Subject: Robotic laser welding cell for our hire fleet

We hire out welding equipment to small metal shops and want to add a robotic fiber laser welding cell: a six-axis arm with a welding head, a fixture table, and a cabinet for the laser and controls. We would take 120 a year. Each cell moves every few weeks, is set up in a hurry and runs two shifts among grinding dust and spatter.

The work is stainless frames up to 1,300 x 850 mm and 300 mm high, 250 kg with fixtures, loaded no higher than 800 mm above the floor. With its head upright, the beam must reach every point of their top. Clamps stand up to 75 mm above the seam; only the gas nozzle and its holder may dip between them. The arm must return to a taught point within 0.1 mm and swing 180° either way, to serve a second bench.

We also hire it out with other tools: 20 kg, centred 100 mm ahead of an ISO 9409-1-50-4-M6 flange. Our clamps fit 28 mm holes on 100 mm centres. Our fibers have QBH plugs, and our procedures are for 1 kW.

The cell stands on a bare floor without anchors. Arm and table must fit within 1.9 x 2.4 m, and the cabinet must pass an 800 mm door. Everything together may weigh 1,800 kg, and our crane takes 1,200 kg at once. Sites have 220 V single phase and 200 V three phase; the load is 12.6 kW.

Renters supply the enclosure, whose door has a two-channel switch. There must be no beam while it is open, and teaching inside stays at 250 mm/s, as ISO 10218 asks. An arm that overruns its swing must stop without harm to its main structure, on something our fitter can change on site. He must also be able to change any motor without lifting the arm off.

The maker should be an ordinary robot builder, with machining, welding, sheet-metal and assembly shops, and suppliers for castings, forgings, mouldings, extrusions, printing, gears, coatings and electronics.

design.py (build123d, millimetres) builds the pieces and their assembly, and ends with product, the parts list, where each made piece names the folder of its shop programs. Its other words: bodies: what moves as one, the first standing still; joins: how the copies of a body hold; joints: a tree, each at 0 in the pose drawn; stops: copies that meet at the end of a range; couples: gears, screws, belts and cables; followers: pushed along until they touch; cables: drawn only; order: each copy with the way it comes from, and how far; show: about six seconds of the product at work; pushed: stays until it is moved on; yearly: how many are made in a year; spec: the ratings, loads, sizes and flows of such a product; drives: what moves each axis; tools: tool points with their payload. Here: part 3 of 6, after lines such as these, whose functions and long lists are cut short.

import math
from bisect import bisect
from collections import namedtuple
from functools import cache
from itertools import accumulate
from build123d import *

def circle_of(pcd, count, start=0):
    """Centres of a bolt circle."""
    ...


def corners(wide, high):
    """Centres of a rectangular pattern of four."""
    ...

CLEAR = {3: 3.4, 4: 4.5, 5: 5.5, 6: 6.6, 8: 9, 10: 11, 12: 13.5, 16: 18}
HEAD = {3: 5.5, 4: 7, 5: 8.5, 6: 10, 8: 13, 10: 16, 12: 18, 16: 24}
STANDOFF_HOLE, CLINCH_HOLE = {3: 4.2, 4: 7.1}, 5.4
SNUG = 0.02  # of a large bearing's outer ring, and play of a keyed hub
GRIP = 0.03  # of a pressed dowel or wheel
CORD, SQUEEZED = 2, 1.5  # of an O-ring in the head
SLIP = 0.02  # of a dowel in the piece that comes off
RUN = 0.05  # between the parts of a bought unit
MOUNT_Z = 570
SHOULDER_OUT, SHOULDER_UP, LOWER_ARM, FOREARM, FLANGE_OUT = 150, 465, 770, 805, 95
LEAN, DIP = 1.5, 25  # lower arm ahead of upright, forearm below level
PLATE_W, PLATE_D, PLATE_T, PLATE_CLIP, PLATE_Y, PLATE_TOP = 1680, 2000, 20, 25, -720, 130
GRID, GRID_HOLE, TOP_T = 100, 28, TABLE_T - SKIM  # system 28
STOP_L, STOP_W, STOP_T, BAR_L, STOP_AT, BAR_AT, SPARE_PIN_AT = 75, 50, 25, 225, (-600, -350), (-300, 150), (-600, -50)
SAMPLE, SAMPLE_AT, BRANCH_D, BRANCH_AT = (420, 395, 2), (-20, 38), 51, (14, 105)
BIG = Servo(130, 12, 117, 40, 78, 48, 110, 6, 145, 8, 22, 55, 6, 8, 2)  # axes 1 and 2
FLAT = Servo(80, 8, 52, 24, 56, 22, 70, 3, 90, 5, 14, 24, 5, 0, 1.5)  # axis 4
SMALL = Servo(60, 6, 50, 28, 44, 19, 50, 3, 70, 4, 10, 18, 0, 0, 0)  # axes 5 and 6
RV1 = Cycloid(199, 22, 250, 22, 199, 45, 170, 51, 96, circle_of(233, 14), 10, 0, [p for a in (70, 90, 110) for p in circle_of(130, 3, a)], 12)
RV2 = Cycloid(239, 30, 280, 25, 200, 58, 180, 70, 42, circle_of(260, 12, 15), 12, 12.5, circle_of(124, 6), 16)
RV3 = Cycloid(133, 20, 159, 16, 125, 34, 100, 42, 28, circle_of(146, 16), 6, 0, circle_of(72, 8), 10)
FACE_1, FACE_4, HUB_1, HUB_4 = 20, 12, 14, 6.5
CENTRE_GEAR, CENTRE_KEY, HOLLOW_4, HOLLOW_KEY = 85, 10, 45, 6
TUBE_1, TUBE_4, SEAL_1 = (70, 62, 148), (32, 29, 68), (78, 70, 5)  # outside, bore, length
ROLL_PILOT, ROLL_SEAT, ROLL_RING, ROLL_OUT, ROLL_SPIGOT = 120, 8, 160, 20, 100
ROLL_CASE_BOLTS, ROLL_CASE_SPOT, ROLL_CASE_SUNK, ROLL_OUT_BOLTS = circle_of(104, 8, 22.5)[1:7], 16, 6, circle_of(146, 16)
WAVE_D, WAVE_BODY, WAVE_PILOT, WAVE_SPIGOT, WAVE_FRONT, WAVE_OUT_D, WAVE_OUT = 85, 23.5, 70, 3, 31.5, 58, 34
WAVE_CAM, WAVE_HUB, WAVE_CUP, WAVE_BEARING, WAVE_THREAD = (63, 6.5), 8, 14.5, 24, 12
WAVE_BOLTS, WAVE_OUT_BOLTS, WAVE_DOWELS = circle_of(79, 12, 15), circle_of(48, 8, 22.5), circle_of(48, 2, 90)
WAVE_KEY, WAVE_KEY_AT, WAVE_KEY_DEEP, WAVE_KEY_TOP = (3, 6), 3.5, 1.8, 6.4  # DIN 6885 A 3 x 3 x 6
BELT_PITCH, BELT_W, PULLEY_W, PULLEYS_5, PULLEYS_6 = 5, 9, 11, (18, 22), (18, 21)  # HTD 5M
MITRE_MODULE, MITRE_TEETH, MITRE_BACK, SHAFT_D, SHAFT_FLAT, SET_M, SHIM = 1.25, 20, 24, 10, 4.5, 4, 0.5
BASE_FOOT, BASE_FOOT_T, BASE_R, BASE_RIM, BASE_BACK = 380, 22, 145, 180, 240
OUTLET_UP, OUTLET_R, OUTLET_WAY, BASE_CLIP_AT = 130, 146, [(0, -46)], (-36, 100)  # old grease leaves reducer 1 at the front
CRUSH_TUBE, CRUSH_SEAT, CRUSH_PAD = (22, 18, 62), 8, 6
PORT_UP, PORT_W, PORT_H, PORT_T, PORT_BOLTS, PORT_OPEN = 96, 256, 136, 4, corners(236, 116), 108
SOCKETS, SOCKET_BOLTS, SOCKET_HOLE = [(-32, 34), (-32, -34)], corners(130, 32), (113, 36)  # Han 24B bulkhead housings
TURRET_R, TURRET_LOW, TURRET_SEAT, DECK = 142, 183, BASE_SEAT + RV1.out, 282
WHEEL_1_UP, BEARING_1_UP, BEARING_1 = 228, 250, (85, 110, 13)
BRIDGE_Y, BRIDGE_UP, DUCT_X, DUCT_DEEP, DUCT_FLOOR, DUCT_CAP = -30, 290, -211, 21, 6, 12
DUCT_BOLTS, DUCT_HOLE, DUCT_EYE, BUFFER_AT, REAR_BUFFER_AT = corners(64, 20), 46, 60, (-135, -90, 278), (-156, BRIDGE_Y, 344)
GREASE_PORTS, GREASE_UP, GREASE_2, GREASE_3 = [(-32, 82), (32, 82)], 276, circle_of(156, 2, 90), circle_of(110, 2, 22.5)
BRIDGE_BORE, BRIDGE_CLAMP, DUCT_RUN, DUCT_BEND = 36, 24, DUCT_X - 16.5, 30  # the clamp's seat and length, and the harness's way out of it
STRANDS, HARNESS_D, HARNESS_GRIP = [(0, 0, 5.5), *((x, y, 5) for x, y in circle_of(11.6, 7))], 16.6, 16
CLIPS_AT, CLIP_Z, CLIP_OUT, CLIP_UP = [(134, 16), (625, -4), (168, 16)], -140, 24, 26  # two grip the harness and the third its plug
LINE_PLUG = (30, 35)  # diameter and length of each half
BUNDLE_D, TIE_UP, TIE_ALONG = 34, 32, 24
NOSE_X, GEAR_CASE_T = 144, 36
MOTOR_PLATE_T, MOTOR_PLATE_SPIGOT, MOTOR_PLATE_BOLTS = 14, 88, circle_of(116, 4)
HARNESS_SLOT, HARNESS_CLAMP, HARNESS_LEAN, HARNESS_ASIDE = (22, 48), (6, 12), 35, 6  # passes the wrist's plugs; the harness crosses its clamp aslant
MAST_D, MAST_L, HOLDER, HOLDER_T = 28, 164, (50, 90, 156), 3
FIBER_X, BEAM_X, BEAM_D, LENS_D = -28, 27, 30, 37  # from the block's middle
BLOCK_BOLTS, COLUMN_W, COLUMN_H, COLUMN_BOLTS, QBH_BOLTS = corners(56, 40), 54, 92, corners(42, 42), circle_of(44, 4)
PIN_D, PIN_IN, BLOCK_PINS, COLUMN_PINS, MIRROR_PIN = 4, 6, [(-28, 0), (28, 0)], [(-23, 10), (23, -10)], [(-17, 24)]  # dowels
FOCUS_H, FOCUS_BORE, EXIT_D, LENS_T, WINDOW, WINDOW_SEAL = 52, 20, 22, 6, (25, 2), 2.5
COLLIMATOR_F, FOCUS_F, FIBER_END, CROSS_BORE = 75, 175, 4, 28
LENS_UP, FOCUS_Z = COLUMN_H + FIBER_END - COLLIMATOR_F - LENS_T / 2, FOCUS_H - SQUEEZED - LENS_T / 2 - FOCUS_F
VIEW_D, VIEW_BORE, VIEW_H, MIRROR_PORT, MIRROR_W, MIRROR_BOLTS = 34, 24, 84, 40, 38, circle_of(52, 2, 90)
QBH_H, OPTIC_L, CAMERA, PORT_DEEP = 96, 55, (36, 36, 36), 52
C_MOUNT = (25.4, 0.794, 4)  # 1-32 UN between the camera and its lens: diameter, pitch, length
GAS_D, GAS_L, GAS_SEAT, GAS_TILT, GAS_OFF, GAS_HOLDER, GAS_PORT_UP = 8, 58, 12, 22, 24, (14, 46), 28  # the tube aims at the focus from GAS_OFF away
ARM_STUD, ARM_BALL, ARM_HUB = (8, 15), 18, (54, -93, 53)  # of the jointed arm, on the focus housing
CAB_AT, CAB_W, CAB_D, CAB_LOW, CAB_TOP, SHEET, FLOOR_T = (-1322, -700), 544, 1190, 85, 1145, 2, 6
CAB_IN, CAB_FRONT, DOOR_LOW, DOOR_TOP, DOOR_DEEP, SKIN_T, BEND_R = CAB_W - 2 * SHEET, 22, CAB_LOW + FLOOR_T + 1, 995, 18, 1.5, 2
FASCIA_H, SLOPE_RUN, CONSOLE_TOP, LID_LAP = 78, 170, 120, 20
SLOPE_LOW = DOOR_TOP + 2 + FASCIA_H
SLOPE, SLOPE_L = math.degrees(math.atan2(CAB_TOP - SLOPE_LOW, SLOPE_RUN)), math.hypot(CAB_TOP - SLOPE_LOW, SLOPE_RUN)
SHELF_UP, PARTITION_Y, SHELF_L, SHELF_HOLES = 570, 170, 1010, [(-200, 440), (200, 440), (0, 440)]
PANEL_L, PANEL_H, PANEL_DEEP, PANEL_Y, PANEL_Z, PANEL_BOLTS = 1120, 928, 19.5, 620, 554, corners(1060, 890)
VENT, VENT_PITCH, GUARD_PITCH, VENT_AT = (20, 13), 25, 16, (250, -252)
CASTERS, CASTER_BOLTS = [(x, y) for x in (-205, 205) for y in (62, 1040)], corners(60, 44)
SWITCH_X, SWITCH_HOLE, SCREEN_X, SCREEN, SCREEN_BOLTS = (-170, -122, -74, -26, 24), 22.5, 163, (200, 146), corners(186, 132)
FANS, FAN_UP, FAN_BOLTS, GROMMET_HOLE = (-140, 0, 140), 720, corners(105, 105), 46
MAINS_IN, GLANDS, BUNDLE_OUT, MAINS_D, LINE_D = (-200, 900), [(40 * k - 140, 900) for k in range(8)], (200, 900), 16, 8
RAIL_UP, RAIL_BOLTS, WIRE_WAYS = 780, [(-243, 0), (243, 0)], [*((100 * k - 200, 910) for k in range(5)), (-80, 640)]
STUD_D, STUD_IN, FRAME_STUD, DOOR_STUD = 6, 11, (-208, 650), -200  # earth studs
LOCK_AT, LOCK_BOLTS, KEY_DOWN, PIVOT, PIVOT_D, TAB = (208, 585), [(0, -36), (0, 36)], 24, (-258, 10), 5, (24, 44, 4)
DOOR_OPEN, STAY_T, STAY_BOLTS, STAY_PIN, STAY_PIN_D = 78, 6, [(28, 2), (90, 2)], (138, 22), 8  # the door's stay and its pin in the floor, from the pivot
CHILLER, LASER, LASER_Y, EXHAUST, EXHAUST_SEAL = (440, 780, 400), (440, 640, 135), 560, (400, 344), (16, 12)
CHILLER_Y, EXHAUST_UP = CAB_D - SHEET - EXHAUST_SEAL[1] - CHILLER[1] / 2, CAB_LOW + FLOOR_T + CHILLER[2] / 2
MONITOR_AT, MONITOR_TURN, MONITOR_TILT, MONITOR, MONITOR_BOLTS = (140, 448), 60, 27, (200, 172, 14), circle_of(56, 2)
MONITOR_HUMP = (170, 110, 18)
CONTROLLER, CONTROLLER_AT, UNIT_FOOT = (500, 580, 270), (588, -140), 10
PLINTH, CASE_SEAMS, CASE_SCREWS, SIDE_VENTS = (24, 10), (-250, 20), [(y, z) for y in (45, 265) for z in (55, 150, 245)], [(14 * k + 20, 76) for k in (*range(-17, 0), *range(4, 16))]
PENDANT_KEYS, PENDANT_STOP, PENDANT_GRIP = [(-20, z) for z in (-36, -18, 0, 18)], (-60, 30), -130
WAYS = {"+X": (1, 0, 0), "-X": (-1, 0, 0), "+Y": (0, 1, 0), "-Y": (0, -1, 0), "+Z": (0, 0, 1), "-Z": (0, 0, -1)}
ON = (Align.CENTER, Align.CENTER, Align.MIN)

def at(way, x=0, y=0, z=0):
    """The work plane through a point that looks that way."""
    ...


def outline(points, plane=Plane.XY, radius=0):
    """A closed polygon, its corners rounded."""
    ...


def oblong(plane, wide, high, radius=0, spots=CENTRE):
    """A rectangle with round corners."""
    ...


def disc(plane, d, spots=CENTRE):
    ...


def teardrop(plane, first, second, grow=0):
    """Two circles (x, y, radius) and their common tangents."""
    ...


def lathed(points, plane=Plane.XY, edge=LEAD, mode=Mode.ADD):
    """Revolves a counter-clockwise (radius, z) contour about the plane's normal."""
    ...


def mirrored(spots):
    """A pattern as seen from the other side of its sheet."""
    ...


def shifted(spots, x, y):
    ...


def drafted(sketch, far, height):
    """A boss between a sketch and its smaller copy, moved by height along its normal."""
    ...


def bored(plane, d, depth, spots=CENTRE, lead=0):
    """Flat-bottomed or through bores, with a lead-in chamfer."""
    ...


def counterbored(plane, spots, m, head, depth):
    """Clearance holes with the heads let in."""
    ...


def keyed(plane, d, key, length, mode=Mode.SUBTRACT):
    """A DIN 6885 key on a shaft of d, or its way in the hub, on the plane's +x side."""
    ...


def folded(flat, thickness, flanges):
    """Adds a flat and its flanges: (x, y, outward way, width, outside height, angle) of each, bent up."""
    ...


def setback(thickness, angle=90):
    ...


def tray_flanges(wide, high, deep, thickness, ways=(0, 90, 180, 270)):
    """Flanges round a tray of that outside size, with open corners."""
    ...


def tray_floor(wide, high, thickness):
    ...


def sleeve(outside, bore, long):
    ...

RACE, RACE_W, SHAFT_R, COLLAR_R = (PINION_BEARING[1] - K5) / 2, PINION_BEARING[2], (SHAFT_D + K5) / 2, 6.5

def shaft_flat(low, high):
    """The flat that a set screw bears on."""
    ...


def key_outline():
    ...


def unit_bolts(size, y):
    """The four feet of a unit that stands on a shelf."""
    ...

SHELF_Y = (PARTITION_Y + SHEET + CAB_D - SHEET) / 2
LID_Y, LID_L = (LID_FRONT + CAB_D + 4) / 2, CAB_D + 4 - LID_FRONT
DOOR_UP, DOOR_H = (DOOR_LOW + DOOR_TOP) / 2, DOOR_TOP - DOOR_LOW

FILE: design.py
SHELF_FLANGES = tray_flanges(CAB_IN + 2 * setback(SHEET), SHELF_L, 25, SHEET, (90, 270))
LID_FLANGES = tray_flanges(CAB_W + 8, LID_L, 25, SKIN_T, (0, 180, 270))
DOOR_FLANGES = tray_flanges(CAB_W, DOOR_H, DOOR_DEEP, SHEET)
PANEL_FLANGES = tray_flanges(PANEL_L, PANEL_H, PANEL_DEEP, SKIN_T)
DOOR_EARTH, PANEL_EARTH = at("-Y", DOOR_STUD, -DOOR_H / 2, STUD_IN), at("-Y", 0, -PANEL_H / 2, STUD_IN)  # on the upper flanges
CONSOLE_EDGES = (SLOPE_L / 2 - setback(SHEET, 90 - SLOPE), setback(SHEET, SLOPE) - SLOPE_L / 2)
CONSOLE_FLANGES = [(0, CONSOLE_EDGES[0], 90, CAB_IN, FASCIA_H, 90 - SLOPE), (0, CONSOLE_EDGES[1], 270, CAB_IN, CONSOLE_TOP, SLOPE)]


def mesh_of(columns, rows, x, y, pitch=VENT_PITCH):
    """A field of diamond vents, every other row set over by half a pitch."""
    spots = [(x + (i - (columns - 1 - j % 2) / 2) * pitch, y + (j - rows + 1) * pitch / 2) for j in range(2 * rows - 1) for i in range(columns - j % 2)]
    half = pitch / 2 - 2.5
    vent = Solid.extrude(Face(Wire.make_polygon([(-half, 0, -1), (0, -half, -1), (half, 0, -1), (0, half, -1)])), (0, 0, SHEET + 2))
    return [vent.moved(Pos(*spot)) for spot in spots]


def make_cabinet_floor():
    with BuildPart() as floor:
        half, tab = CAB_IN / 2, TAB[0] - CAB_IN / 2
        extrude(outline([(-half, 0), (tab, 0), (tab, CAB_FRONT), (half, CAB_FRONT), (half, CAB_D - SHEET), (-half, CAB_D - SHEET)]), FLOOR_T)
        top = at("+Z", z=FLOOR_T)
        bored(top, 6, FLOOR_T, [p for caster in CASTERS for p in shifted(CASTER_BOLTS, *caster)] + unit_bolts(CHILLER, CHILLER_Y))
        bored(top, PIVOT_D - GRIP, FLOOR_T, [PIVOT])
        bored(top, STAY_PIN_D - GRIP, FLOOR_T, shifted([STAY_PIN], *PIVOT))
    return floor.part


def make_cabinet_wall():
    with BuildPart() as wall:
        extrude(outline([(CAB_FRONT, CAB_LOW), (CAB_D, CAB_LOW), (CAB_D, CAB_TOP), (SLOPE_RUN, CAB_TOP), (0, SLOPE_LOW), (0, DOOR_TOP + 2), (CAB_FRONT, DOOR_TOP + 2)]), SHEET)
        for low, high in ((CAB_LOW + 40, SHELF_UP - 20), (SHELF_UP + 20, DOOR_TOP - 40)):
            extrude(oblong(Plane.XY, 920, high - low, 12, [(660, (low + high) / 2)]), SHEET, mode=Mode.SUBTRACT)
        bored(at("+Z", z=SHEET), STANDOFF_HOLE[4], SHEET, shifted(PANEL_BOLTS, PANEL_Y, PANEL_Z))
    return wall.part


def make_cabinet_back():
    with BuildPart() as back:
        extrude(oblong(Plane.XY, CAB_IN, CAB_TOP - CAB_LOW, spots=[(0, (CAB_TOP + CAB_LOW) / 2)]), SHEET)
        top = at("+Z", z=SHEET)
        bored(top, CLEAR[4], SHEET, [p for x in FANS for p in shifted(FAN_BOLTS, x, FAN_UP)])
        bored(top, 20.5, SHEET, GLANDS)
        bored(top, 25.5, SHEET, [MAINS_IN])
        bored(top, GROMMET_HOLE, SHEET, [BUNDLE_OUT])
        extrude(oblong(Plane.XY, *EXHAUST, 12, [(0, EXHAUST_UP)]), SHEET, mode=Mode.SUBTRACT)  # the chiller blows out here, and is filled and drained
        add([vent for x in FANS for vent in mesh_of(6, 6, x, FAN_UP, GUARD_PITCH)], mode=Mode.SUBTRACT, clean=False)
    return back.part


def make_partition():
    with BuildPart() as partition:
        low = CAB_LOW + FLOOR_T
        extrude(oblong(Plane.XY, CAB_IN, DOOR_TOP - low, spots=[(0, (DOOR_TOP + low) / 2)]), SHEET)
        bored(at("+Z", z=SHEET), GROMMET_HOLE, SHEET, WIRE_WAYS)
        bored(at("+Z", z=SHEET), STUD_D, SHEET, [FRAME_STUD])
        bored(at("+Z", z=SHEET), CLINCH_HOLE, SHEET, shifted(RAIL_BOLTS, 0, RAIL_UP))
    return partition.part


def make_shelf():
    with BuildPart() as shelf:
        folded(tray_floor(CAB_IN + 2 * setback(SHEET), SHELF_L, SHEET), SHEET, SHELF_FLANGES)
        bored(at("+Z", z=SHEET), GROMMET_HOLE, SHEET, mirrored(SHELF_HOLES))
        bored(at("+Z", z=SHEET), CLINCH_HOLE, SHEET, mirrored(unit_bolts(LASER, LASER_Y - SHELF_Y)))
    return shelf.part


def make_console():
    with BuildPart() as console:
        front, rear = CONSOLE_EDGES
        folded(oblong(Plane.XY, CAB_IN, front - rear, spots=[(0, (front + rear) / 2)]), SHEET, CONSOLE_FLANGES)
        inside = at("+Z", z=SHEET)
        bored(inside, SWITCH_HOLE, SHEET, [(x, 0) for x in SWITCH_X])
        extrude(oblong(Plane.XY, SCREEN[0] - 28, SCREEN[1] - 28, 2, [(SCREEN_X, 0)]), SHEET, mode=Mode.SUBTRACT)
        bored(inside, CLEAR[4], SHEET, shifted(SCREEN_BOLTS, SCREEN_X, 0))
    return console.part


def make_cabinet_lid():
    with BuildPart() as lid:
        folded(tray_floor(CAB_W + 8, LID_L, SKIN_T), SKIN_T, LID_FLANGES)
        bored(at("+Z", z=SKIN_T), CLINCH_HOLE, SKIN_T, shifted(circle_of(2 * MONITOR_BOLTS[0][0], 2, -MONITOR_TURN), MONITOR_AT[0], LID_Y - MONITOR_AT[1]))
    return lid.part


def make_door():
    with BuildPart() as door:
        folded(tray_floor(CAB_W, DOOR_H, SHEET), SHEET, DOOR_FLANGES)
        lock = (LOCK_AT[0], DOOR_UP - LOCK_AT[1])
        bored(at("+Z", z=SHEET), 20, SHEET, [lock])
        bored(at("+Z", z=SHEET), CLEAR[4], SHEET, shifted(LOCK_BOLTS, *lock))
        bored(at("+Y", PIVOT[0], DOOR_H / 2, PIVOT[1]), PIVOT_D + 0.3, DOOR_H)
        bored(DOOR_EARTH, STUD_D, SHEET)
        bored(at("+Y", PIVOT[0], DOOR_H / 2, PIVOT[1]), CLEAR[5], SHEET, mirrored(STAY_BOLTS))
    return door.part


def make_door_tab():
    with BuildPart() as tab:
        extrude(oblong(Plane.XY, *TAB[:2], 1, [(0, TAB[1] / 2 - 6.5)]), TAB[2])
        bored(at("+Z", z=TAB[2]), PIVOT_D - GRIP, TAB[2])
    return tab.part


def make_door_stay():
    """It lies on the door's lower flange, and its nose meets the pin in the floor when the door is open; x and y from the pivot."""
    with BuildPart() as stay:
        nose = math.hypot(*STAY_PIN) * math.cos(math.atan2(STAY_PIN[1], STAY_PIN[0]) + math.radians(DOOR_OPEN)) - STAY_PIN_D / 2
        extrude(outline([(10, -5), (100, -5), (100, 8), (20, 128), (nose, 128), (nose, 150), (-10, 150), (-10, 30), (10, 6)]), STAY_T)
        bored(at("+Z", z=STAY_T), 5, STAY_T, STAY_BOLTS)
    return stay.part


def make_side_panel():
    with BuildPart() as panel:
        folded(tray_floor(PANEL_L, PANEL_H, SKIN_T), SKIN_T, PANEL_FLANGES)
        bored(at("+Z", z=SKIN_T), CLEAR[4], SKIN_T, PANEL_BOLTS)
        bored(PANEL_EARTH, STUD_D, SKIN_T)
        add(mesh_of(*VENT, VENT_AT[0], -VENT_AT[1]), mode=Mode.SUBTRACT, clean=False)
    return panel.part


# ================================================================ bought: fasteners
def hexagon(plane, flats):
    with BuildSketch(plane) as sketch:
        RegularPolygon(flats / 2, 6, major_radius=False)
    return sketch.sketch


@cache
def make_turned(*contour):
    """Any plain round part, from its (radius, z) contour."""
    with BuildPart() as part:
        lathed(list(contour), edge=0)
    return part.part


def make_ring(outside, bore, long):
    return make_turned(*sleeve(outside, bore, long))


def make_pin(d, long):
    return make_turned((0, 0), (0.4 * d, 0), (d / 2, 0.1 * d), (d / 2, long - 0.1 * d), (0.4 * d, long), (0, long))


@cache
def make_screw(m, long):
    with BuildPart() as screw:
        r = HEAD[m] / 2
        lathed([(0, -long), (0.4 * m, -long), (m / 2, 0.1 * m - long), (m / 2, 0), (r, 0), (r, 0.9 * m), (r - 0.1 * m, m), (0, m)], edge=0)
        extrude(hexagon(at("+Z", z=m), 0.8 * m), -0.55 * m, mode=Mode.SUBTRACT)
    return screw.part


@cache
def make_button_screw(m, long):
    with BuildPart() as screw:
        lathed([(0, -long), (0.4 * m, -long), (m / 2, 0.1 * m - long), (m / 2, 0), (0.95 * m, 0), (0.95 * m, 0.1 * m), (0.75 * m, 0.35 * m), (0.4 * m, 0.55 * m), (0, 0.55 * m)], edge=0)
        extrude(hexagon(at("+Z", z=0.55 * m), 0.6 * m), -0.33 * m, mode=Mode.SUBTRACT)
    return screw.part


@cache
def make_sunk_screw(m, long):
    with BuildPart() as screw:  # ISO 10642; z from the top of its head
        lathed([(0, -long), (0.4 * m, -long), (m / 2, 0.1 * m - long), (m / 2, -0.62 * m), (1.12 * m, 0), (0, 0)], edge=0)
        extrude(hexagon(Plane.XY, 2 * m / 3), -0.4 * m, mode=Mode.SUBTRACT)
    return screw.part


def make_rod(m, long):
    return make_turned((0, -long), (m / 2, -long), (m / 2, 0), (0, 0))


@cache
def make_nut(m, flats, high):
    with BuildPart() as nut:
        extrude(hexagon(Plane.XY, flats), high)
        bored(at("+Z", z=high), m, high)
    return nut.part


def make_clinch_nut():
    return make_turned((2, -0.9), (CLINCH_HOLE / 2, -0.9), (CLINCH_HOLE / 2, 0), (3.95, 0), (3.95, 2), (2, 2))


@cache
def make_o_ring(bore, cord=CORD):
    with BuildPart() as ring:
        Torus((bore + cord) / 2, cord / 2)
    return ring.part


def make_v_ring():
    r = TUBE_4[0] / 2
    return make_turned((r - 0.3, 2.5), (r + 3, 0), (r + 4, 0), (r + 1.5, 3), (r + 4, 3), (r + 4, 6), (r - 0.3, 6))


def make_shaft_seal(outside, bore, long):
    """Its case is pressed in, and its open side faces the grease."""
    r, rim, web = bore / 2, outside / 2, 0.7 * long
    return make_turned((r - 0.2, 0.3 * long), (r + 1.2, 0), (r + 2, web), (rim - 1.2, web), (rim - 1.2, 0), (rim + 0.1, 0), (rim + 0.1, long), (r + 1, long))


@cache
def make_key():
    with BuildPart() as key:
        extrude(key_outline(), WAVE_KEY[0])
    return key.part


@cache
def make_earth_stud():
    return make_turned((0, 0), (STUD_D / 2, 0), (STUD_D / 2, 9.4), (2.4, 10), (0, 10))


LUG_L = 22


@cache
def make_ring_lug():
    with BuildPart() as lug:
        extrude(teardrop(Plane.XY, (0, 0, 6), (10, 0, 2.5)), 1)
        extrude(oblong(Plane.XY, LUG_L - 9, 5, 1, [((LUG_L + 9) / 2, 0)]), 5)
        bored(at("+Z", z=1), STUD_D + 0.4, 1)
    return lug.part


@cache
def make_grease_plug():
    with BuildPart() as plug:
        lathed([(0, -7), (5, -7), (5, 1), (0, 1)], edge=0.3)
        extrude(hexagon(at("+Z", z=1), 5), -4, mode=Mode.SUBTRACT)
    return plug.part


def make_race(size, outer):
    """One ring of a ball bearing (bore, outside, width); the balls are drawn with the outer one."""
    bore, outside, wide = size
    split = bore + 0.32 * (outside - bore)
    return make_ring(outside, split + 2 * RUN, wide) if outer else make_ring(split, bore, wide)


# ================================================================ bought: servos, z along the shaft from the flange
def octagon(s, z):
    with BuildSketch(Plane.XY.offset(z)) as sketch:
        RegularPolygon(s.frame / 2, 8, major_radius=False, rotation=22.5)
    return sketch.sketch


def servo_bolts(s):
    return circle_of(s.pcd, 4, 45)


def rotor_contour(s, play=0):
    """Shaft, magnet drum and brake disc."""
    r, drum, disc_r, disc_z = s.shaft / 2 + play, round(0.24 * s.frame) + 10 * play, round(0.3 * s.frame) + play, -s.stator - s.brake / 2
    end, back, front = -s.stator - s.brake - s.cap / 2 - play, 9 - s.stator - play, -s.flange - 6 + play
    return [(0, end), (r, end), (r, disc_z - 3 - play), (disc_r, disc_z - 3 - play), (disc_r, disc_z + 3 + play), (r, disc_z + 3 + play),
            (r, back), (drum, back), (drum, front), (r, front), (r, s.reach), (0, s.reach)]


@cache
def make_stator(s):
    with BuildPart() as stator:
        extrude(oblong(Plane.XY, s.frame, s.frame, round(s.frame / 12)), -s.flange)
        extrude(octagon(s, 0), -s.stator)
        lathed([(0, 0), (s.pilot / 2, 0), (s.pilot / 2, s.spigot), (0, s.spigot)])
        lathed(rotor_contour(s, RUN), edge=0, mode=Mode.SUBTRACT)
        bored(Plane.XY, CLEAR[s.screw] if s.key else s.screw, s.flange, servo_bolts(s))
    return stator.part


@cache
def make_rotor(s):
    with BuildPart() as rotor:
        lathed(rotor_contour(s))
        if s.key:
            keyed(at("+Z", z=s.reach / 2), s.shaft, s.key, s.reach / 2 - 1, Mode.ADD)
        else:
            shaft_flat(s.reach - PULLEY_W, s.reach)
        if s.end:
            bored(at("+Z", z=s.reach), s.end, 2.4 * s.end)
    return rotor.part


@cache
def make_brake(s):
    with BuildPart() as brake:
        extrude(octagon(s, -s.stator), -s.brake)
        chamfer(brake.faces().sort_by(Axis.Z)[0].edges(), s.frame / 40)
        lathed(rotor_contour(s, RUN), edge=0, mode=Mode.SUBTRACT)
        if s is BIG:
            extrude(oblong(at("+Y", 0, s.frame / 2, POWER_PLUG[2]), 36, 34, 4), 10)
        if s is SMALL:
            bored(WRIST_SOCKET, 3, 7, WRIST_PLUG_BOLTS)
    return brake.part


def socket_at(s):
    """The mouth of the socket on the encoder's cap."""
    return s.cap_d / 2 + 4, 0, -s.stator - s.brake - s.cap / 2


@cache
def make_encoder(s):
    with BuildPart() as encoder:
        rear = at("-Z", z=-s.stator - s.brake)
        lathed([(0, 0), (s.cap_d / 2, 0), (s.cap_d / 2, s.cap - 4), (s.cap_d / 2 - 4, s.cap), (0, s.cap)], rear, edge=0)
        if s is not SMALL:
            extrude(oblong(at("+X", *socket_at(s)), 20, 12, 3), -8)
        lathed(rotor_contour(s, RUN), edge=0, mode=Mode.SUBTRACT)
    return encoder.part


WRIST_SOCKET, WRIST_PLUG, WRIST_PLUG_BOLTS = at("+X", SMALL.frame / 2, 0, -SMALL.stator - SMALL.brake / 2 + 1), (24, 13, 14), [(0, -10), (0, 10)]


@cache
def make_wrist_plug():
    with BuildPart() as plug:
        extrude(oblong(Plane.XY, *WRIST_PLUG[:2], 2), WRIST_PLUG[2])
        extrude(oblong(Plane.XY, 8, 26, 3), 3)
        bored(at("+Z", z=3), CLEAR[3], 3, WRIST_PLUG_BOLTS)
    return plug.part


POWER_PLUG, POWER_PLUG_L = (0, BIG.frame / 2 + 32, -BIG.stator - 19), 62


@cache
def make_power_plug():
    with BuildPart() as plug:
        lathed([(0, 0), (14, 0), (14, 22), (0, 22)], at("-Y", *POWER_PLUG))
        lathed([(0, -50), (12, -50), (15, -46), (15, 24), (13, 26), (13, 48), (9, 52), (9, POWER_PLUG_L), (0, POWER_PLUG_L)], at("-Z", *POWER_PLUG), edge=0)
    return plug.part


# ================================================================ bought: reducers, z toward the output from the case's seat
GEAR_POCKET, O_RING_OUT = 10, 1.2


def out_depth(u):
    return round(1.8 * u.out_m)


def rear_bolts(u):
    return MOTOR_PLATE_BOLTS * (u is RV3)


def make_cycloid_case(u):
    with BuildPart() as case:
        rear, seal, pilot, out = max(u.gear_d + 8, MOTOR_PLATE_SPIGOT) / 2, u.gear_d / 2 + RUN, u.pilot / 2, u.out_d / 2 + RUN
        lathed([(rear, -u.back), (pilot, -u.back), (pilot, 0), (u.flange_d / 2, 0), (u.flange_d / 2, u.flange), (u.nose_d / 2, u.flange), (u.nose_d / 2, u.nose),
                (out, u.nose), (out, u.nose - 8), (out + 4, u.nose - 8), (out + 4, 6 - u.back), (seal, 6 - u.back), (seal, 3 - u.back), (rear, 3 - u.back)])
        lathed(sleeve(u.pilot + 5.8, u.pilot + 0.6, 1.6), edge=0, mode=Mode.SUBTRACT)  # O-ring groove
        face = at("+Z", z=u.flange)
        counterbored(face, u.case_bolts, u.case_m, u.sunk, u.flange) if u.sunk else bored(face, CLEAR[u.case_m], u.flange, u.case_bolts)
        if rear_bolts(u):
            bored(at("-Z", z=-u.back), 5, 13, rear_bolts(u))
        if grease_ways := GREASE_2 * (u is RV2) + GREASE_3 * (u is RV3):
            bored(at("+Z", z=6 - u.back), 8, 6, grease_ways)
    return case.part


def make_cycloid_output(u):
    with BuildPart() as output:
        gear_r, out, hollow = u.gear_d / 2 + RUN, u.out_d / 2, (TUBE_1[0] + 1) / 2 * (u is RV1)
        lathed([(gear_r, 6 + RUN - u.back), (out + 4, 6 + RUN - u.back), (out + 4, u.nose - 8 - RUN), (out, u.nose - 8 - RUN), (out, u.out),
                (hollow, u.out), (hollow, GEAR_POCKET + RUN), (gear_r, GEAR_POCKET + RUN)])
        bored(at("+Z", z=u.out), u.out_m, out_depth(u), mirrored(u.out_bolts))
        if hollow:
            bored(at("+Z", z=u.out), 8, u.out - GEAR_POCKET, mirrored(OUTLET_WAY))
        else:
            bored(at("-Z", z=GEAR_POCKET), 16, 10)  # room for the head of the input gear's screw
    return output.part


def make_input_gear(u, s, gap):
    """Slides onto the keyed shaft of a servo whose flange is gap behind the seat, and is screwed to its end."""
    with BuildPart() as gear_shaft:
        mouth, floor, bore = s.spigot + 3 - gap, s.reach - gap, (s.shaft + SNUG) / 2
        lathed([(bore, mouth), (u.gear_d / 2, mouth), (u.gear_d / 2, GEAR_POCKET), (CLEAR[s.end] / 2, GEAR_POCKET), (CLEAR[s.end] / 2, floor), (bore, floor)], edge=0.3)
        keyed(at("+Z", z=mouth), s.shaft, s.key, floor - mouth)
    return gear_shaft.part


def make_centre_gear():
    with BuildPart() as gear_shaft:
        collar, end, bore, r = TURRET_SEAT - WHEEL_1_UP, TURRET_SEAT - BEARING_1_UP - BEARING_1[2], TUBE_1[0] / 2 + 1.5, (CENTRE_GEAR + SNUG) / 2
        lathed([(bore, end), (r, end), (r, collar), (RV1.gear_d / 2, collar), (RV1.gear_d / 2, GEAR_POCKET), (bore, GEAR_POCKET)])
        bored(at("-Z", z=end), SEAL_1[0], SEAL_1[2])
        keyed(at("-Z", z=collar), CENTRE_GEAR, CENTRE_KEY, FACE_1, Mode.ADD)
    return gear_shaft.part


ROLL_HUB, ROLL_CAM, ROLL_FRONT = 26, 14, ROLL_OUT + 3.5


def make_roll_case():
    with BuildPart() as case:
        r = ROLL_PILOT / 2
        lathed([(ROLL_HUB + RUN, -ROLL_SEAT), (r, -ROLL_SEAT), (r, 4), (r + 4, 4), (r + 4, ROLL_SEAT), (ROLL_HUB + RUN, ROLL_SEAT)])
        bored(at("-Z", z=-ROLL_SEAT), 6, 14, ROLL_CASE_BOLTS)
    return case.part


def make_roll_output():
    with BuildPart() as output:
        r, bore = ROLL_PILOT / 2 + RUN, HOLLOW_4 / 2 + RUN
        lathed([(r, 0.5), (ROLL_RING / 2, 0.5), (ROLL_RING / 2, ROLL_OUT), (ROLL_SPIGOT / 2, ROLL_OUT), (ROLL_SPIGOT / 2, ROLL_FRONT), (bore, ROLL_FRONT), (bore, ROLL_CAM + RUN),
                (ROLL_HUB + 4 + RUN, ROLL_CAM + RUN), (ROLL_HUB + 4 + RUN, ROLL_SEAT + RUN), (r + 4, ROLL_SEAT + RUN), (r + 4, 4 - RUN), (r, 4 - RUN)])
        bored(at("+Z", z=ROLL_OUT), 5, 12, ROLL_OUT_BOLTS)
    return output.part


WHEEL_4_AT = FLAT.reach - 1 - FACE_4 - GEAR_CASE_T


def make_roll_input():
    """The hollow shaft runs right through the unit. Its front end takes the anvil while the wheel is pressed on, and then the V-ring's lip"""
    with BuildPart() as hub:
        bore, r, collar = TUBE_4[0] / 2 + 2, (HOLLOW_4 + SNUG) / 2, WHEEL_4_AT + FACE_4
        lathed([(bore, WHEEL_4_AT), (r, WHEEL_4_AT), (r, collar), (ROLL_HUB, collar), (ROLL_HUB, ROLL_SEAT + RUN), (ROLL_HUB + 4, ROLL_SEAT + RUN), (ROLL_HUB + 4, ROLL_CAM),
                (HOLLOW_4 / 2, ROLL_CAM), (HOLLOW_4 / 2, ROLL_FRONT), (bore, ROLL_FRONT)])
        keyed(at("+Z", z=WHEEL_4_AT), HOLLOW_4, HOLLOW_KEY, FACE_4, Mode.ADD)
    return hub.part


def wave_flank(play=0):
    """Where the output runs in the case: flexspline, crossed roller bearing and seal."""
    cup, race, out = WAVE_CAM[0] / 2 + 1 + play, 36 + play, WAVE_OUT_D / 2 + play
    return [(cup, 16 - play), (race, 16 - play), (race, 21 + play), (cup, 21 + play), (cup, 27.5 + play), (out, 27.5 + play)]


@cache
def make_wave_case():
    with BuildPart() as case:
        pilot, flank = WAVE_PILOT / 2, wave_flank(RUN)
        lathed([(flank[0][0], -WAVE_SPIGOT), (pilot, -WAVE_SPIGOT), (pilot, 0), (WAVE_D / 2, 0), (WAVE_D / 2, WAVE_BODY), (pilot, WAVE_BODY), (pilot, WAVE_FRONT),
                (flank[-1][0], WAVE_FRONT), *flank[::-1]], edge=0.3)
        bored(at("+Z", z=WAVE_BODY), CLEAR[3], WAVE_BODY, WAVE_BOLTS)
    return case.part


@cache
def make_wave_output():
    with BuildPart() as output:
        cam, flank, floor, face = WAVE_CAM[0] / 2 + RUN, wave_flank(), WAVE_BEARING + RACE_W, at("+Z", z=WAVE_OUT)
        lathed([(0, floor + 1), (RACE - 2, floor + 1), (RACE - 2, floor), (RACE, floor), (RACE, WAVE_BEARING), (RACE + 0.5, WAVE_BEARING - 1), (RACE + 0.5, WAVE_CUP),
                (cam, WAVE_CUP), (cam, 0), (flank[0][0], 0), *flank, (WAVE_OUT_D / 2, WAVE_OUT), (0, WAVE_OUT)], edge=0.3)
        bored(face, 5, WAVE_THREAD, WAVE_OUT_BOLTS)
        bored(face, 5 - GRIP, 5, WAVE_DOWELS)
    return output.part


@cache
def make_wave_input():
    with BuildPart() as generator:
        bore, (cam, wide) = SHAFT_D / 2 + 0.01, WAVE_CAM
        lathed([(bore, 0), (cam / 2, 0), (cam / 2, wide), (10, wide), (10, WAVE_HUB), (bore, WAVE_HUB)], edge=0.3)
        extrude(oblong(Plane.XY, WAVE_KEY_TOP, WAVE_KEY[0], spots=[(WAVE_KEY_TOP / 2, 0)]), WAVE_HUB, mode=Mode.SUBTRACT)
    return generator.part


# ================================================================ bought: belts and gears
def pulley_r(teeth):
    return BELT_PITCH * teeth / 2 / math.pi - 0.57


@cache
def make_pulley(teeth):
    with BuildPart() as pulley:
        r, bore = pulley_r(teeth), SHAFT_D / 2 + 0.01
        lathed([(bore, 0), (r + 2.5, 0), (r + 2.5, 0.9), (r, 0.9), (r, PULLEY_W - 0.9), (r + 2.5, PULLEY_W - 0.9), (r + 2.5, PULLEY_W), (bore, PULLEY_W)], edge=0)
        extrude(disc(at("+Z", z=0.9), 3, circle_of(2 * r - 1.2, teeth)), PULLEY_W - 1.8, mode=Mode.SUBTRACT)
        bored(at("+X", r, 0, PULLEY_W / 2), SET_M, r - 3)
    return pulley.part


def make_belt(pulleys, span):
    with BuildPart() as belt:
        ends = (-span, 0, pulley_r(pulleys[0])), (0, 0, pulley_r(pulleys[1]))
        extrude(teardrop(Plane.XY, *ends, 1.7) - teardrop(Plane.XY, *ends), BELT_W)
    return belt.part


MITRE_TOE, MITRE_SCREW = 9, MITRE_BACK - 5
MITRE_FACE = MITRE_TOE * (1 + 2.5 / math.sqrt(2) / MITRE_TEETH)


@cache
def make_mitre_gear():
    """z from the apex of the pitch cone; a tooth stands a quarter pitch off the set screw, so that a pair meshes."""
    with BuildPart() as mitre:
        heel, m, bore = MITRE_MODULE * MITRE_TEETH / 2, MITRE_MODULE / math.sqrt(2), SHAFT_D / 2 + 0.01
        toe, root, deep = MITRE_TOE / heel, heel - 1.25 * m, heel + 1.25 * m
        lathed([(bore, MITRE_FACE), (root * toe, MITRE_FACE), (root, deep), (10, deep + 1.4), (10, MITRE_BACK), (bore, MITRE_BACK)], edge=0)
        flank = [(-1.4, 1.15), (-0.4, 1.05), (0, 0.9), (1, 0.38)]  # height in modules, half thickness
        points = [Vector(heel + h * m, side * half, heel - h * m) for side in (1, -1) for h, half in flank[::side]]
        tooth = Solid.make_loft([Wire.make_polygon([p * share for p in points]) for share in (1, toe)], ruled=True)
        add([tooth.rotate(Axis.Z, 360 * (k + 0.25) / MITRE_TEETH) for k in range(MITRE_TEETH)])
        bored(at("+X", 10, 0, MITRE_SCREW), SET_M, 7)
    return mitre.part


# ================================================================ bought: fittings of the arm
@cache
def make_buffer():
    with BuildPart() as buffer:
        drafted(oblong(Plane.XY, 32, 32, 3), oblong(Plane.XY, 28, 28, 3), 13)
        Cylinder(3, 7, align=(Align.CENTER, Align.CENTER, Align.MAX))
    return buffer.part


def make_stop_buffer():
    """z from the end of the tube into which it is pushed."""
    r, stem = CRUSH_TUBE[0] / 2, CRUSH_TUBE[1] / 2 + 0.2
    return make_turned((0, -8), (stem - 1, -8), (stem, -6), (stem, 0), (r, 0), (r, CRUSH_PAD - 2), (r - 2, CRUSH_PAD), (0, CRUSH_PAD))


def make_elbow_buffer():
    return make_turned((0, -6), (2.5, -6), (2.5, 0), (7.5, 0), (7.5, 8), (6, 10), (0, 10))


@cache
def make_harness_clip(bore):
    with BuildPart() as clip:
        extrude(oblong(Plane.XY, 16, CLIP_OUT + 12, 4, [(0, 2 - CLIP_OUT / 2)]), 4)
        extrude(oblong(Plane.XY, 12, 8, spots=[(0, -CLIP_OUT)]), CLIP_UP - bore / 2 - 2)
        lathed(sleeve(bore + 8, bore, 16), at("+X", -8, -CLIP_OUT, CLIP_UP))
        bored(at("+Z", z=4), CLEAR[5], 4)
    return clip.part


def make_line_socket():
    r, long = LINE_PLUG[0] / 2, LINE_PLUG[1]
    return make_turned((0, 0), (r - 3, 0), (r, 5), (r, long), (r - 3, long), (r - 3, long - 10), (0, long - 10))


def make_line_plug():
    r, long = LINE_PLUG[0] / 2, LINE_PLUG[1]
    return make_turned((0, long - 10), (r - 3, long - 10), (r - 3, long), (r, long), (r, long + 14), (r - 1, long + 14), (r - 1, 2 * long - 5), (r - 3, 2 * long), (0, 2 * long))


def make_bridge_clamp():
    """z from the bridge's mouth outward; it grips in the bridge, and its bell mouth leads the harness round into the duct."""
    with BuildPart() as clamp:
        r, grip, bell = BRIDGE_BORE / 2 + 0.3, HARNESS_GRIP / 2, DUCT_BEND - HARNESS_GRIP / 2
        throat = DUCT_X - DUCT_RUN - DUCT_BEND
        mouth = (DUCT_BEND - math.sqrt(bell ** 2 - (DUCT_FLOOR - throat) ** 2), DUCT_FLOOR)
        with BuildSketch(Plane.XZ):
            with BuildLine():
                Polyline((grip, throat), (grip, -BRIDGE_CLAMP), (r, -BRIDGE_CLAMP), (r, 0), (DUCT_HOLE / 2, 0), (DUCT_HOLE / 2, DUCT_FLOOR), mouth)
                RadiusArc(mouth, (grip, throat), -bell)
            make_face()
        revolve(axis=Axis.Z)
    return clamp.part


# The harness's way through the clamp in the elbow's wall, from the middle of that clamp's outer face
HARNESS_WAY = Plane((0, HARNESS_CLAMP[1] / 2 * math.tan(math.radians(HARNESS_LEAN)) - HARNESS_ASIDE, 0), x_dir=(1, 0, 0), z_dir=Vector(0, 0, 1).rotate(Axis.X, HARNESS_LEAN))


def make_elbow_clamp():
    with BuildPart() as clamp:
        extrude(oblong(Plane.XY, HARNESS_SLOT[0] + 0.6, HARNESS_SLOT[1] + 0.6, 10.8), HARNESS_CLAMP[1])
        extrude(disc(HARNESS_WAY, HARNESS_GRIP), 30, both=True, mode=Mode.SUBTRACT)
    return clamp.part


@cache
def make_bundle_clip():
    with BuildPart() as clip:
        extrude(oblong(Plane.XY, TIE_ALONG + 18, 20, 4, [(TIE_ALONG / 2 - 1, 0)]), 4)
        extrude(oblong(Plane.XY, 14, 16, spots=[(TIE_ALONG, 0)]), TIE_UP - BUNDLE_D / 2 - 2)
        lathed(sleeve(BUNDLE_D + 11, BUNDLE_D + 2, 16), at("+X", TIE_ALONG - 8, 0, TIE_UP))
        bored(at("+Z", z=4), CLEAR[5], 4)
    return clip.part


def make_cable_bush(d, long, holes):
    """A split rubber insert that grips cables (x, y, d); it is pressed into a hole of d."""
    with BuildPart() as bush:
        Cylinder(d / 2 + 0.3, long, align=ON)
        for x, y, hole in holes:
            bored(at("+Z", x, y, long), hole, long)
    return bush.part


@cache
def make_edge_trim():
    with BuildPart() as trim:
        wide, high, _ = HOLDER
        band = lambda z, out, inside: oblong(at("+Z", z=z), wide + 2 * out, high + 2 * out, 2 * HOLDER_T + out) - oblong(at("+Z", z=z), wide - 2 * inside, high - 2 * inside, 2 * HOLDER_T - inside)
        extrude(band(-1.5, 1.2, HOLDER_T + 1.2), 9)
        extrude(band(0, -0.1, HOLDER_T - 0.1), 9, mode=Mode.SUBTRACT)
    return trim.part


HOOD_UP = 104


@cache
def make_socket():
    with BuildPart() as socket:
        extrude(oblong(Plane.XY, 140, 43, 4), 4)
        extrude(oblong(Plane.XY, 120, 43, 4), 28)
        extrude(oblong(Plane.XY, SOCKET_HOLE[0] - 2, SOCKET_HOLE[1] - 2, 3), -16)
        for end in (-1, 1):  # the two locking levers, shut
            with Locations(*((end * 58, side * 24.5, 28) for side in (-1, 1))):
                Box(38, 6, 14)
            with Locations((end * 74, 0, 28)):
                Box(6, 55, 14)
        bored(at("+Z", z=4), CLEAR[4], 4, SOCKET_BOLTS)
    return socket.part


@cache
def make_hood():
    with BuildPart() as hood:
        drafted(oblong(at("+Z", z=28), 120, 43, 4), oblong(at("+Z", z=28), 104, 39, 6), 56)
        extrude(hexagon(at("+Z", z=84), 36), HOOD_UP - 84)
    return hood.part


# ================================================================ bought: optics and fittings of the head
def make_lens():
    return make_turned((0, 0), (LENS_D / 2, 0), (LENS_D / 2, LENS_T), (0, LENS_T))


def make_window():
    return make_turned((0, 0), (WINDOW[0] / 2, 0), (WINDOW[0] / 2, WINDOW[1]), (0, WINDOW[1]))

def make_fiber_socket():
    with BuildPart() as socket:
        lathed([(8, -5), (BEAM_D / 2, -5), (BEAM_D / 2, 0), (26, 0), (26, 5), (18, 5), (18, 20), (23, 24), (23, 46), (19, 54), (8, 54)])
        bored(at("+Z", z=5), CLEAR[3], 5, QBH_BOLTS)
        bored(at("+Z", z=54), 6.5, 49, QBH_BOLTS)
    return socket.part


def make_fiber_plug():
    with BuildPart() as plug:
        lathed([(0, FIBER_END), (8, FIBER_END), (8, 54), (15, 54), (15, 72), (BUNDLE_D / 2, 78), (BUNDLE_D / 2, QBH_H), (0, QBH_H)])
        for x in (-9, 9):
            lathed([(0, 0), (4.5, 0), (4.5, 20), (0, 20)], at("-Y", x, 0, 64))
    return plug.part


def make_mirror_unit(can, back):
    """Plugs into a port of the block, with its mirror's face on the port's axis at 45 degrees; can is the length of its motor, and back the side of its glass."""
    with BuildPart() as unit:
        extrude(oblong(Plane.XY, 48, 62, 6), 4)
        lathed([(0, -8), (MIRROR_PORT / 2, -8), (MIRROR_PORT / 2, 0), (0, 0)])
        extrude(oblong(Plane.XY.rotated((0, 0, 45)), MIRROR_W, 2, spots=[(0, back)]), 2 - PORT_DEEP)
        if can:
            lathed([(0, 0), (20, 0), (20, can), (0, can)], edge=1.5)
        bored(at("+Z", z=4), CLEAR[3], 4, MIRROR_BOLTS)
        bored(at("+Z", z=4), PIN_D + SLIP, 4, MIRROR_PIN)
    return unit.part


def make_camera_lens():
    return make_turned((0, -14), (VIEW_BORE / 2, -14), (VIEW_BORE / 2, 0), (16, 0), (16, 14), (18, 15), (18, 42), (15, 44), (15, OPTIC_L),
                       (C_MOUNT[0] / 2, OPTIC_L), (C_MOUNT[0] / 2, OPTIC_L + C_MOUNT[2]), (0, OPTIC_L + C_MOUNT[2]))


def make_camera():
    with BuildPart() as camera:
        extrude(oblong(at("+Z", z=OPTIC_L), *CAMERA[:2], 3), CAMERA[2])
        bored(at("-Z", z=OPTIC_L), C_MOUNT[0], C_MOUNT[2] + 4)
    return camera.part


# The jointed arm, from the foot of the focus housing: one link from the housing, one to the nozzle holder, and the knob that locks hub and balls.
GAS_AIM = Plane((0, 0, FOCUS_Z), x_dir=(1, 0, 0), z_dir=Vector(0, 0, 1).rotate(Axis.X, GAS_TILT))
GAS_HOLDER_UP = GAS_OFF + GAS_L - GAS_SEAT
ARM_SEATS = at("-Y", ARM_STUD[0], -COLUMN_W / 2, ARM_STUD[1]), GAS_AIM.offset(GAS_HOLDER_UP + GAS_HOLDER[1])
ARM_AXLE = Plane(ARM_HUB, z_dir=(-1, -1, 0))


def make_jointed_arm():
    with BuildPart() as arm:
        lathed([(0, -19), (10, -19), (10, -4), (8, -4), (8, -2), (10, -2), (10, 13), (0, 13)], ARM_AXLE, edge=0)
        for seat, across in zip(ARM_SEATS, (5.5, -11.5)):
            ball, eye = seat.offset(ARM_BALL).origin, ARM_AXLE.offset(across).origin
            lathed([(0, -6), (2.5, -6), (2.5, 0), (6, 0), (6, 6), (3.5, 6), (3.5, ARM_BALL - 4), (0, ARM_BALL - 4)], seat, edge=0)
            with Locations(ball):
                Sphere(8)
            lathed([(0, 0), (5.5, 0), (6.5, 14), (6.5, (eye - ball).length - 16), (5, (eye - ball).length), (0, (eye - ball).length)], Plane(ball, z_dir=eye - ball), edge=0)
    return arm.part


def make_arm_knob():
    with BuildPart() as knob:
        lathed([(0, 13), (5, 13), (5, 17), (15, 19), (15, 28), (11, 30), (0, 30)], ARM_AXLE, edge=0)
        extrude(disc(ARM_AXLE.offset(18), 7, circle_of(32, 6)), 13, mode=Mode.SUBTRACT)
    return knob.part


FITTING_L = 20


@cache
def make_gas_fitting():
    with BuildPart() as fitting:
        lathed([(1, -4), (2.5, -4), (2.5, 0), (5, 0), (5, 16), (4, 16), (4, 18), (5.5, 18), (5.5, FITTING_L), (3, FITTING_L), (3, 6), (1, 6)], edge=0)
    return fitting.part


# ================================================================ bought: feet, eyes and samples
@cache
def make_levelling_foot():
    with BuildPart() as foot:
        lathed([(0, 0), (50, 0), (50, 9), (42, 15), (20, 25), (10, 28), (10, PLATE_TOP), (0, PLATE_TOP)], edge=0)
        extrude(hexagon(at("+Z", z=28), 24), 12)
    return foot.part


@cache
def make_eye_bolt():
    with BuildPart() as eye:  # DIN 580 M24
        lathed([(0, -36), (12, -36), (12, 0), (25, 0), (25, 5), (18, 16), (0, 16)], edge=0)
        with Locations(at("-Y", z=45).location):
            Torus(35, 10)
    return eye.part


def make_table_foot():
    return make_turned((0, 0), (40, 0), (40, 6), (30, 11), (10, 12), (10, 56), (0, 56))


@cache
def make_clamping_bolt():
    """System 28; z from under its head. Its screw has driven the four balls out under the table's plate."""
    with BuildPart() as bolt:
        r, grip, ball, out = GRID_HOLE / 2 - 0.03, STOP_T + TOP_T, 4, 11
        lathed([(0, -grip - 12), (r, -grip - 12), (r, 0), (20, 0), (20, 12), (11, 12), (11, 16), (0, 16)], edge=1)
        extrude(hexagon(at("+Z", z=16), 10), -8, mode=Mode.SUBTRACT)
        with Locations(*((x, y, -grip - math.sqrt(ball ** 2 - (GRID_HOLE / 2 - out) ** 2)) for x, y in circle_of(2 * out, 4, 45))):
            Sphere(ball)
    return bolt.part


def make_sample_sheet():
    with BuildPart() as sheet:
        Box(*SAMPLE, align=ON)
    return sheet.part


def make_sample_branch():
    with BuildPart() as branch:
        for r, mode in ((BRANCH_D / 2, Mode.ADD), (BRANCH_D / 2 - 2, Mode.SUBTRACT)):
            for side in (-1, 1):
                half = Solid.sweep(Face(Wire.make_circle(r)), Wire.make_polygon([(0, 0, 0), (0, 0, 62), (side * 50, 0, 122), (side * 50, 0, 150)], close=False), transition=Transition.RIGHT)
                add(half.split(Plane.YZ, Keep.TOP if side > 0 else Keep.BOTTOM), mode=mode)
    return branch.part


# ================================================================ bought: controller and cabinet fittings
def make_controller():
    with BuildPart() as case:
        wide, deep, high = CONTROLLER
        extrude(oblong(at("+Z", z=UNIT_FOOT), wide, deep, 6), high)
        extrude(disc(Plane.XY, 36, corners(wide - 80, deep - 80)), UNIT_FOOT)
        front = at("-Y", y=-deep / 2)
        slots = [(25 + 14 * k, 82) for k in range(16)]
        extrude(oblong(front, 9, 92, spots=slots), -8, mode=Mode.SUBTRACT)
        for k in range(1, 8):
            extrude(oblong(front, 9, 9 * k, spots=[(14 * k - 172, 36 + 4.5 * k)]), -8, mode=Mode.SUBTRACT)
        extrude(disc(front, 26, [PENDANT_SOCKET]), 24)
        extrude(oblong(front, wide, PLINTH[0], spots=[(0, UNIT_FOOT + PLINTH[0] / 2)]), -PLINTH[1], mode=Mode.SUBTRACT)
        for y in CASE_SEAMS:
            joint = at("-Y", y=y, z=UNIT_FOOT + high / 2)
            extrude(oblong(joint, wide + 2, high + 2) - oblong(joint, wide - 3, high - 3), 1, both=True, mode=Mode.SUBTRACT)
        for sign in (-1, 1):
            side = at("+X", sign * wide / 2)
            extrude(oblong(side, 9, 76, spots=SIDE_VENTS), 8, both=True, mode=Mode.SUBTRACT)
            extrude(disc(side, 12, CASE_SCREWS), 5, both=True)
    return case.part


PENDANT_SOCKET = (-228, 190)


def make_pendant():
    with BuildPart() as pendant:
        front = at("-Y", 45, -CONTROLLER[1] / 2, 205)
        drafted(oblong(front, 380, 136, 14), oblong(front, 364, 120, 12), 42)
        face = front.offset(42)
        extrude(oblong(face, 150, 96, 3, [(80, 0)]), -2, mode=Mode.SUBTRACT)
        extrude(oblong(face, 2, 136, spots=[(PENDANT_GRIP, 0)]), -3, mode=Mode.SUBTRACT)
        extrude(disc(face, 12, PENDANT_KEYS), 2)
        extrude(disc(face, 30, [PENDANT_STOP]), 14)
    return pendant.part


WHEEL_D, TRAIL = 62, 18


@cache
def make_caster_fork():
    with BuildPart() as fork:
        extrude(oblong(Plane.XY, 76, 60, 6), -3)
        extrude(disc(at("-Z", z=-3), 42), 12)
        cheek = outline([(-20, -12), (20, -12), (TRAIL + 10, WHEEL_D / 2 - CAB_LOW - 8), (TRAIL - 10, WHEEL_D / 2 - CAB_LOW - 8)], at("-Y"), 4)
        extrude(cheek, 16, both=True)
        extrude(oblong(at("-Z", z=-16), 120, 26), CAB_LOW, mode=Mode.SUBTRACT)
        extrude(outline([(16, -16), (44, -18), (60, -13), (60, -10), (43, -15), (16, -13)], at("-Y")), 11, both=True)  # brake pedal
        lathed([(0, -18), (4, -18), (4, 18), (0, 18)], at("+Y", TRAIL, 0, WHEEL_D / 2 - CAB_LOW))
        bored(Plane.XY, CLEAR[6], 3, CASTER_BOLTS)
    return fork.part


@cache
def make_caster_wheel():
    with BuildPart() as wheel:
        r = WHEEL_D / 2
        lathed([(4, -12), (r - 4, -12), (r, -7), (r, 7), (r - 4, 12), (4, 12)], at("+Y", TRAIL, 0, r - CAB_LOW), edge=0)
    return wheel.part


SWITCH_L = 52


def make_switch_body():
    return make_turned((0, -SWITCH_L), (11, -SWITCH_L), (11, 0), (15, 0), (15, 7), (13.5, 9), (0, 9))


def make_button_cap():
    return make_turned((0, 9), (11.5, 9), (11.5, 13), (9, 14.5), (0, 15))


def make_mushroom():
    return make_turned((0, 9), (10, 9), (10, 19), (20, 20), (20, 27), (14, 32), (0, 33))


def make_switch_key():
    with BuildPart() as key:
        lathed([(0, 9), (9, 9), (9, 14), (0, 14)])
        extrude(oblong(at("-Y", z=17), 7, 10), 1, both=True)
        extrude(disc(at("-Y", z=31), 22), 1, both=True)
        bored(at("-Y", 0, -1, 35), 5, 2)
    return key.part


def make_screen_case():
    with BuildPart() as case:
        drafted(oblong(Plane.XY, *SCREEN, 4), oblong(Plane.XY, SCREEN[0] - 3, SCREEN[1] - 3, 3), 9)
        extrude(oblong(Plane.XY, SCREEN[0] - 29, SCREEN[1] - 29, 2), -30)
        extrude(oblong(at("+Z", z=9), *SCREEN_GLASS), -1.5, mode=Mode.SUBTRACT)
        bored(at("-Z"), 4, 7.5, SCREEN_BOLTS)
    return case.part


SCREEN_GLASS = (154, 96)


def make_screen_glass():
    with BuildPart() as glass:
        extrude(oblong(at("+Z", z=7.5), *SCREEN_GLASS), 1)
    return glass.part


MONITOR_FACE = Plane((0, -58, 92), x_dir=(1, 0, 0), z_dir=Vector(0, -1, 0).rotate(Axis.X, -MONITOR_TILT))


def make_monitor():
    with BuildPart() as monitor:
        wide, high, thick = MONITOR
        extrude(oblong(MONITOR_FACE, wide, high, 6), -thick)
        extrude(oblong(MONITOR_FACE, wide - 20, high - 24), -1.5, mode=Mode.SUBTRACT)
        back = Plane(MONITOR_FACE.offset(-thick).origin, x_dir=(1, 0, 0), z_dir=-MONITOR_FACE.z_dir)
        drafted(oblong(back, *MONITOR_HUMP[:2], 8), oblong(back, MONITOR_HUMP[0] - 12, MONITOR_HUMP[1] - 12, 5), MONITOR_HUMP[2])
        lathed([(0, 0), (36, 0), (36, 4), (9, 4), (9, 62), (0, 62)])
        extrude(oblong(at("-Y", 0, 10, 62), 24, 22, 5), 64)
        bored(at("+Z", z=4), CLEAR[4], 4, MONITOR_BOLTS)
    return monitor.part


def make_monitor_glass():
    with BuildPart() as glass:
        extrude(oblong(MONITOR_FACE.offset(-1.5), MONITOR[0] - 20, MONITOR[1] - 24), 1)
    return glass.part


CAM_IN, CAM_T = CAB_FRONT + TAB[2] + 0.2, 3


def make_lock_body():
    with BuildPart() as lock:
        drafted(oblong(Plane.XY, 30, 90, 10), oblong(Plane.XY, 26, 86, 9), 10)
        extrude(disc(Plane.XY, 19.6), -CAM_IN + RUN)
        bored(at("+Z", z=10), 10 + 2 * RUN, 10 + CAM_IN)
        bored(at("-Z"), 4, 8, LOCK_BOLTS)
    return lock.part


def make_lock_knob():
    with BuildPart() as knob:
        lathed([(0, -CAM_IN), (5, -CAM_IN), (5, 10 + RUN), (0, 10 + RUN)], edge=0)
        extrude(oblong(at("+Z", z=10 + RUN), 20, 76, 9), 5)  # handle, with the lock's barrel and its key at the lower end
        extrude(disc(at("+Z", z=15), 14, [(0, -KEY_DOWN)]), 2)
        extrude(oblong(at("+X", -1, -KEY_DOWN, 24), 16, 20, 5), 2)
        extrude(oblong(at("-Z", z=-CAM_IN), 6, 6), CAM_T - 0.3)
        bored(at("-Z", z=-CAM_IN - CAM_T), 4, 12)
    return knob.part


def make_door_pad():
    """Drawn squeezed from 28."""
    with BuildPart() as pad:
        Box(20, 20, CAB_FRONT - SHEET, align=ON)
    return pad.part


def make_lock_cam():
    with BuildPart() as cam:
        extrude(oblong(at("-Z", z=-CAM_IN), 50, 18, 6, [(15, 0)]) - oblong(at("-Z", z=-CAM_IN), 6, 6), CAM_T)
    return cam.part


@cache
def make_fan():
    with BuildPart() as fan:
        extrude(oblong(Plane.XY, 120, 120, 5), 38)
        lathed(sleeve(114, 46, 38), edge=0, mode=Mode.SUBTRACT)
        add([Solid.make_box(36, 2, 30, Plane((22, -1, 4))).rotate(Axis((0, 0, 19), (1, 0, 0)), 40).rotate(Axis.Z, 72 * k) for k in range(5)])
        bored(at("-Z"), 4, 10, FAN_BOLTS)
    return fan.part


def make_laser_source():
    """A case on two foot rails, with louvres in its rear face."""
    with BuildPart() as unit:
        wide, deep, high = LASER
        extrude(oblong(Plane.XY, wide, deep, 6), high)
        extrude(oblong(Plane.XY, wide + 44, 30, 3, [(0, y) for y in (40 - deep / 2, deep / 2 - 40)]), 3)
        extrude(oblong(at("+Y", 0, deep / 2, high / 2), 14, high - 50, spots=[(30 * k, 0) for k in range(-4, 5)]), -10, mode=Mode.SUBTRACT)
        bored(at("+Z", z=3), CLEAR[4], 3, unit_bolts(LASER, 0))
    return unit.part


def make_chiller():
    """It draws air at its sides and blows it out at the rear, beside its filler, level glass and drain."""
    with BuildPart() as unit:
        wide, deep, high = CHILLER
        rear = at("-Y", 0, deep / 2, high / 2)
        extrude(oblong(at("+Z", z=3), wide, deep, 6), high - 3)
        extrude(oblong(Plane.XY, wide + 44, 30, 3, [(0, y) for y in (40 - deep / 2, deep / 2 - 40)]), 3)
        extrude(oblong(rear, 8, 316, spots=[(10 * k - 188, 0) for k in range(32)]), 10, mode=Mode.SUBTRACT)
        for way in ("+X", "-X"):
            extrude(oblong(at(way, WAYS[way][0] * wide / 2, 0, high / 2), 20, 316, spots=[(30 * k, 0) for k in range(-10, 11)]), -6, mode=Mode.SUBTRACT)
        extrude(disc(rear, 48, [(162, 128)]), -30)
        extrude(oblong(rear, 16, 150, 7, [(162, 0)]), -4)
        extrude(disc(rear, 20, [(162, -146)]), -30)
        bored(at("+Z", z=3), CLEAR[6], 3, unit_bolts(CHILLER, 0))
    return unit.part


def make_exhaust_seal():
    """Drawn squeezed from 18."""
    with BuildPart() as seal:
        band, thick = EXHAUST_SEAL
        extrude(oblong(Plane.XY, EXHAUST[0] + 2 * band, EXHAUST[1] + 2 * band) - oblong(Plane.XY, *EXHAUST), thick)
    return seal.part


def make_rail():
    with BuildPart() as rail:  # EN 60715, 35 x 7.5
        half = [(12.5, 1), (12.5, 7.5), (17.5, 7.5), (17.5, 6.5), (13.5, 6.5), (13.5, 0)]
        extrude(outline(half + [(-y, z) for y, z in half[::-1]], at("+X")), RAIL_BOLTS[1][0] + 15, both=True)
        bored(at("+Z", z=1), CLEAR[4], 1, RAIL_BOLTS)
    return rail.part


def make_rail_unit(wide, high, deep):
    with BuildPart() as unit:
        extrude(oblong(at("+Z", z=3), wide, high), 0.7 * deep)
        extrude(oblong(at("+Z", z=3), wide, 45), deep)
        extrude(oblong(at("+Z", z=3), wide, 32), 3.5, mode=Mode.SUBTRACT)
        extrude(oblong(at("+Z", z=6.5), wide, 35), 1, mode=Mode.SUBTRACT)
    return unit.part


END_STOP, GLAND_L = (10, 45, 12), 26


def make_end_stop():
    with BuildPart() as stop:
        add(make_rail_unit(*END_STOP))
        bored(at("+Z", z=3 + END_STOP[2]), 3, END_STOP[2])
    return stop.part


@cache
def make_gland(m, cable_d):
    with BuildPart() as gland:
        r = m / 2
        lathed([(0, -8), (r, -8), (r, 0), (r + 1, 0), (r + 1, GLAND_L - 4), (r - 2, GLAND_L), (0, GLAND_L)], edge=0)
        extrude(hexagon(Plane.XY, m + 4), 5)
        extrude(hexagon(at("+Z", z=10), m + 4), 9)
        bored(at("+Z", z=GLAND_L), cable_d, GLAND_L + 8)
    return gland.part


def make_grommet(bore=BUNDLE_D, hole=GROMMET_HOLE, wall=SHEET, lip=3):
    r, groove = bore / 2, hole / 2
    return make_turned((r, -lip), (groove + 3, -lip), (groove + 3, 0), (groove, 0), (groove, wall), (groove + 3, wall), (groove + 3, wall + lip), (r, wall + lip))


# ================================================================ places
def on(frame, way, x=0, y=0, z=0):
    """A place in a frame, with its z that way."""
    return frame * at(way, x, y, z).location


def up(frame, z):
    return frame * Pos(0, 0, z)


def spread(frame, spots):
    return [frame * Pos(*spot) for spot in spots]


def turned(frame, angle):
    return frame * Rot(0, 0, angle)


WORLD, FOOT = Location(), Pos(0, 0, MOUNT_Z)
ARM = Plane((0, -SHOULDER_OUT, MOUNT_Z + SHOULDER_UP), x_dir=Vector(0, 0, 1).rotate(Axis.X, LEAN), z_dir=(1, 0, 0)).location
FORE = Plane((ARM * Pos(LOWER_ARM, 0)).position, x_dir=Vector(0, -1, 0).rotate(Axis.X, DIP), z_dir=Vector(0, 0, 1).rotate(Axis.X, DIP)).location
WRIST = FORE * Pos(FOREARM, 0) * Rot(0, 90 - DIP, 0)
TOOL = Pos((WRIST * Pos(FLANGE_OUT, 0)).position)
BENT = 90 + DIP - LEAN  # of the elbow, from straight

PORT = on(FOOT, "+Y", 0, BASE_BACK, PORT_UP)
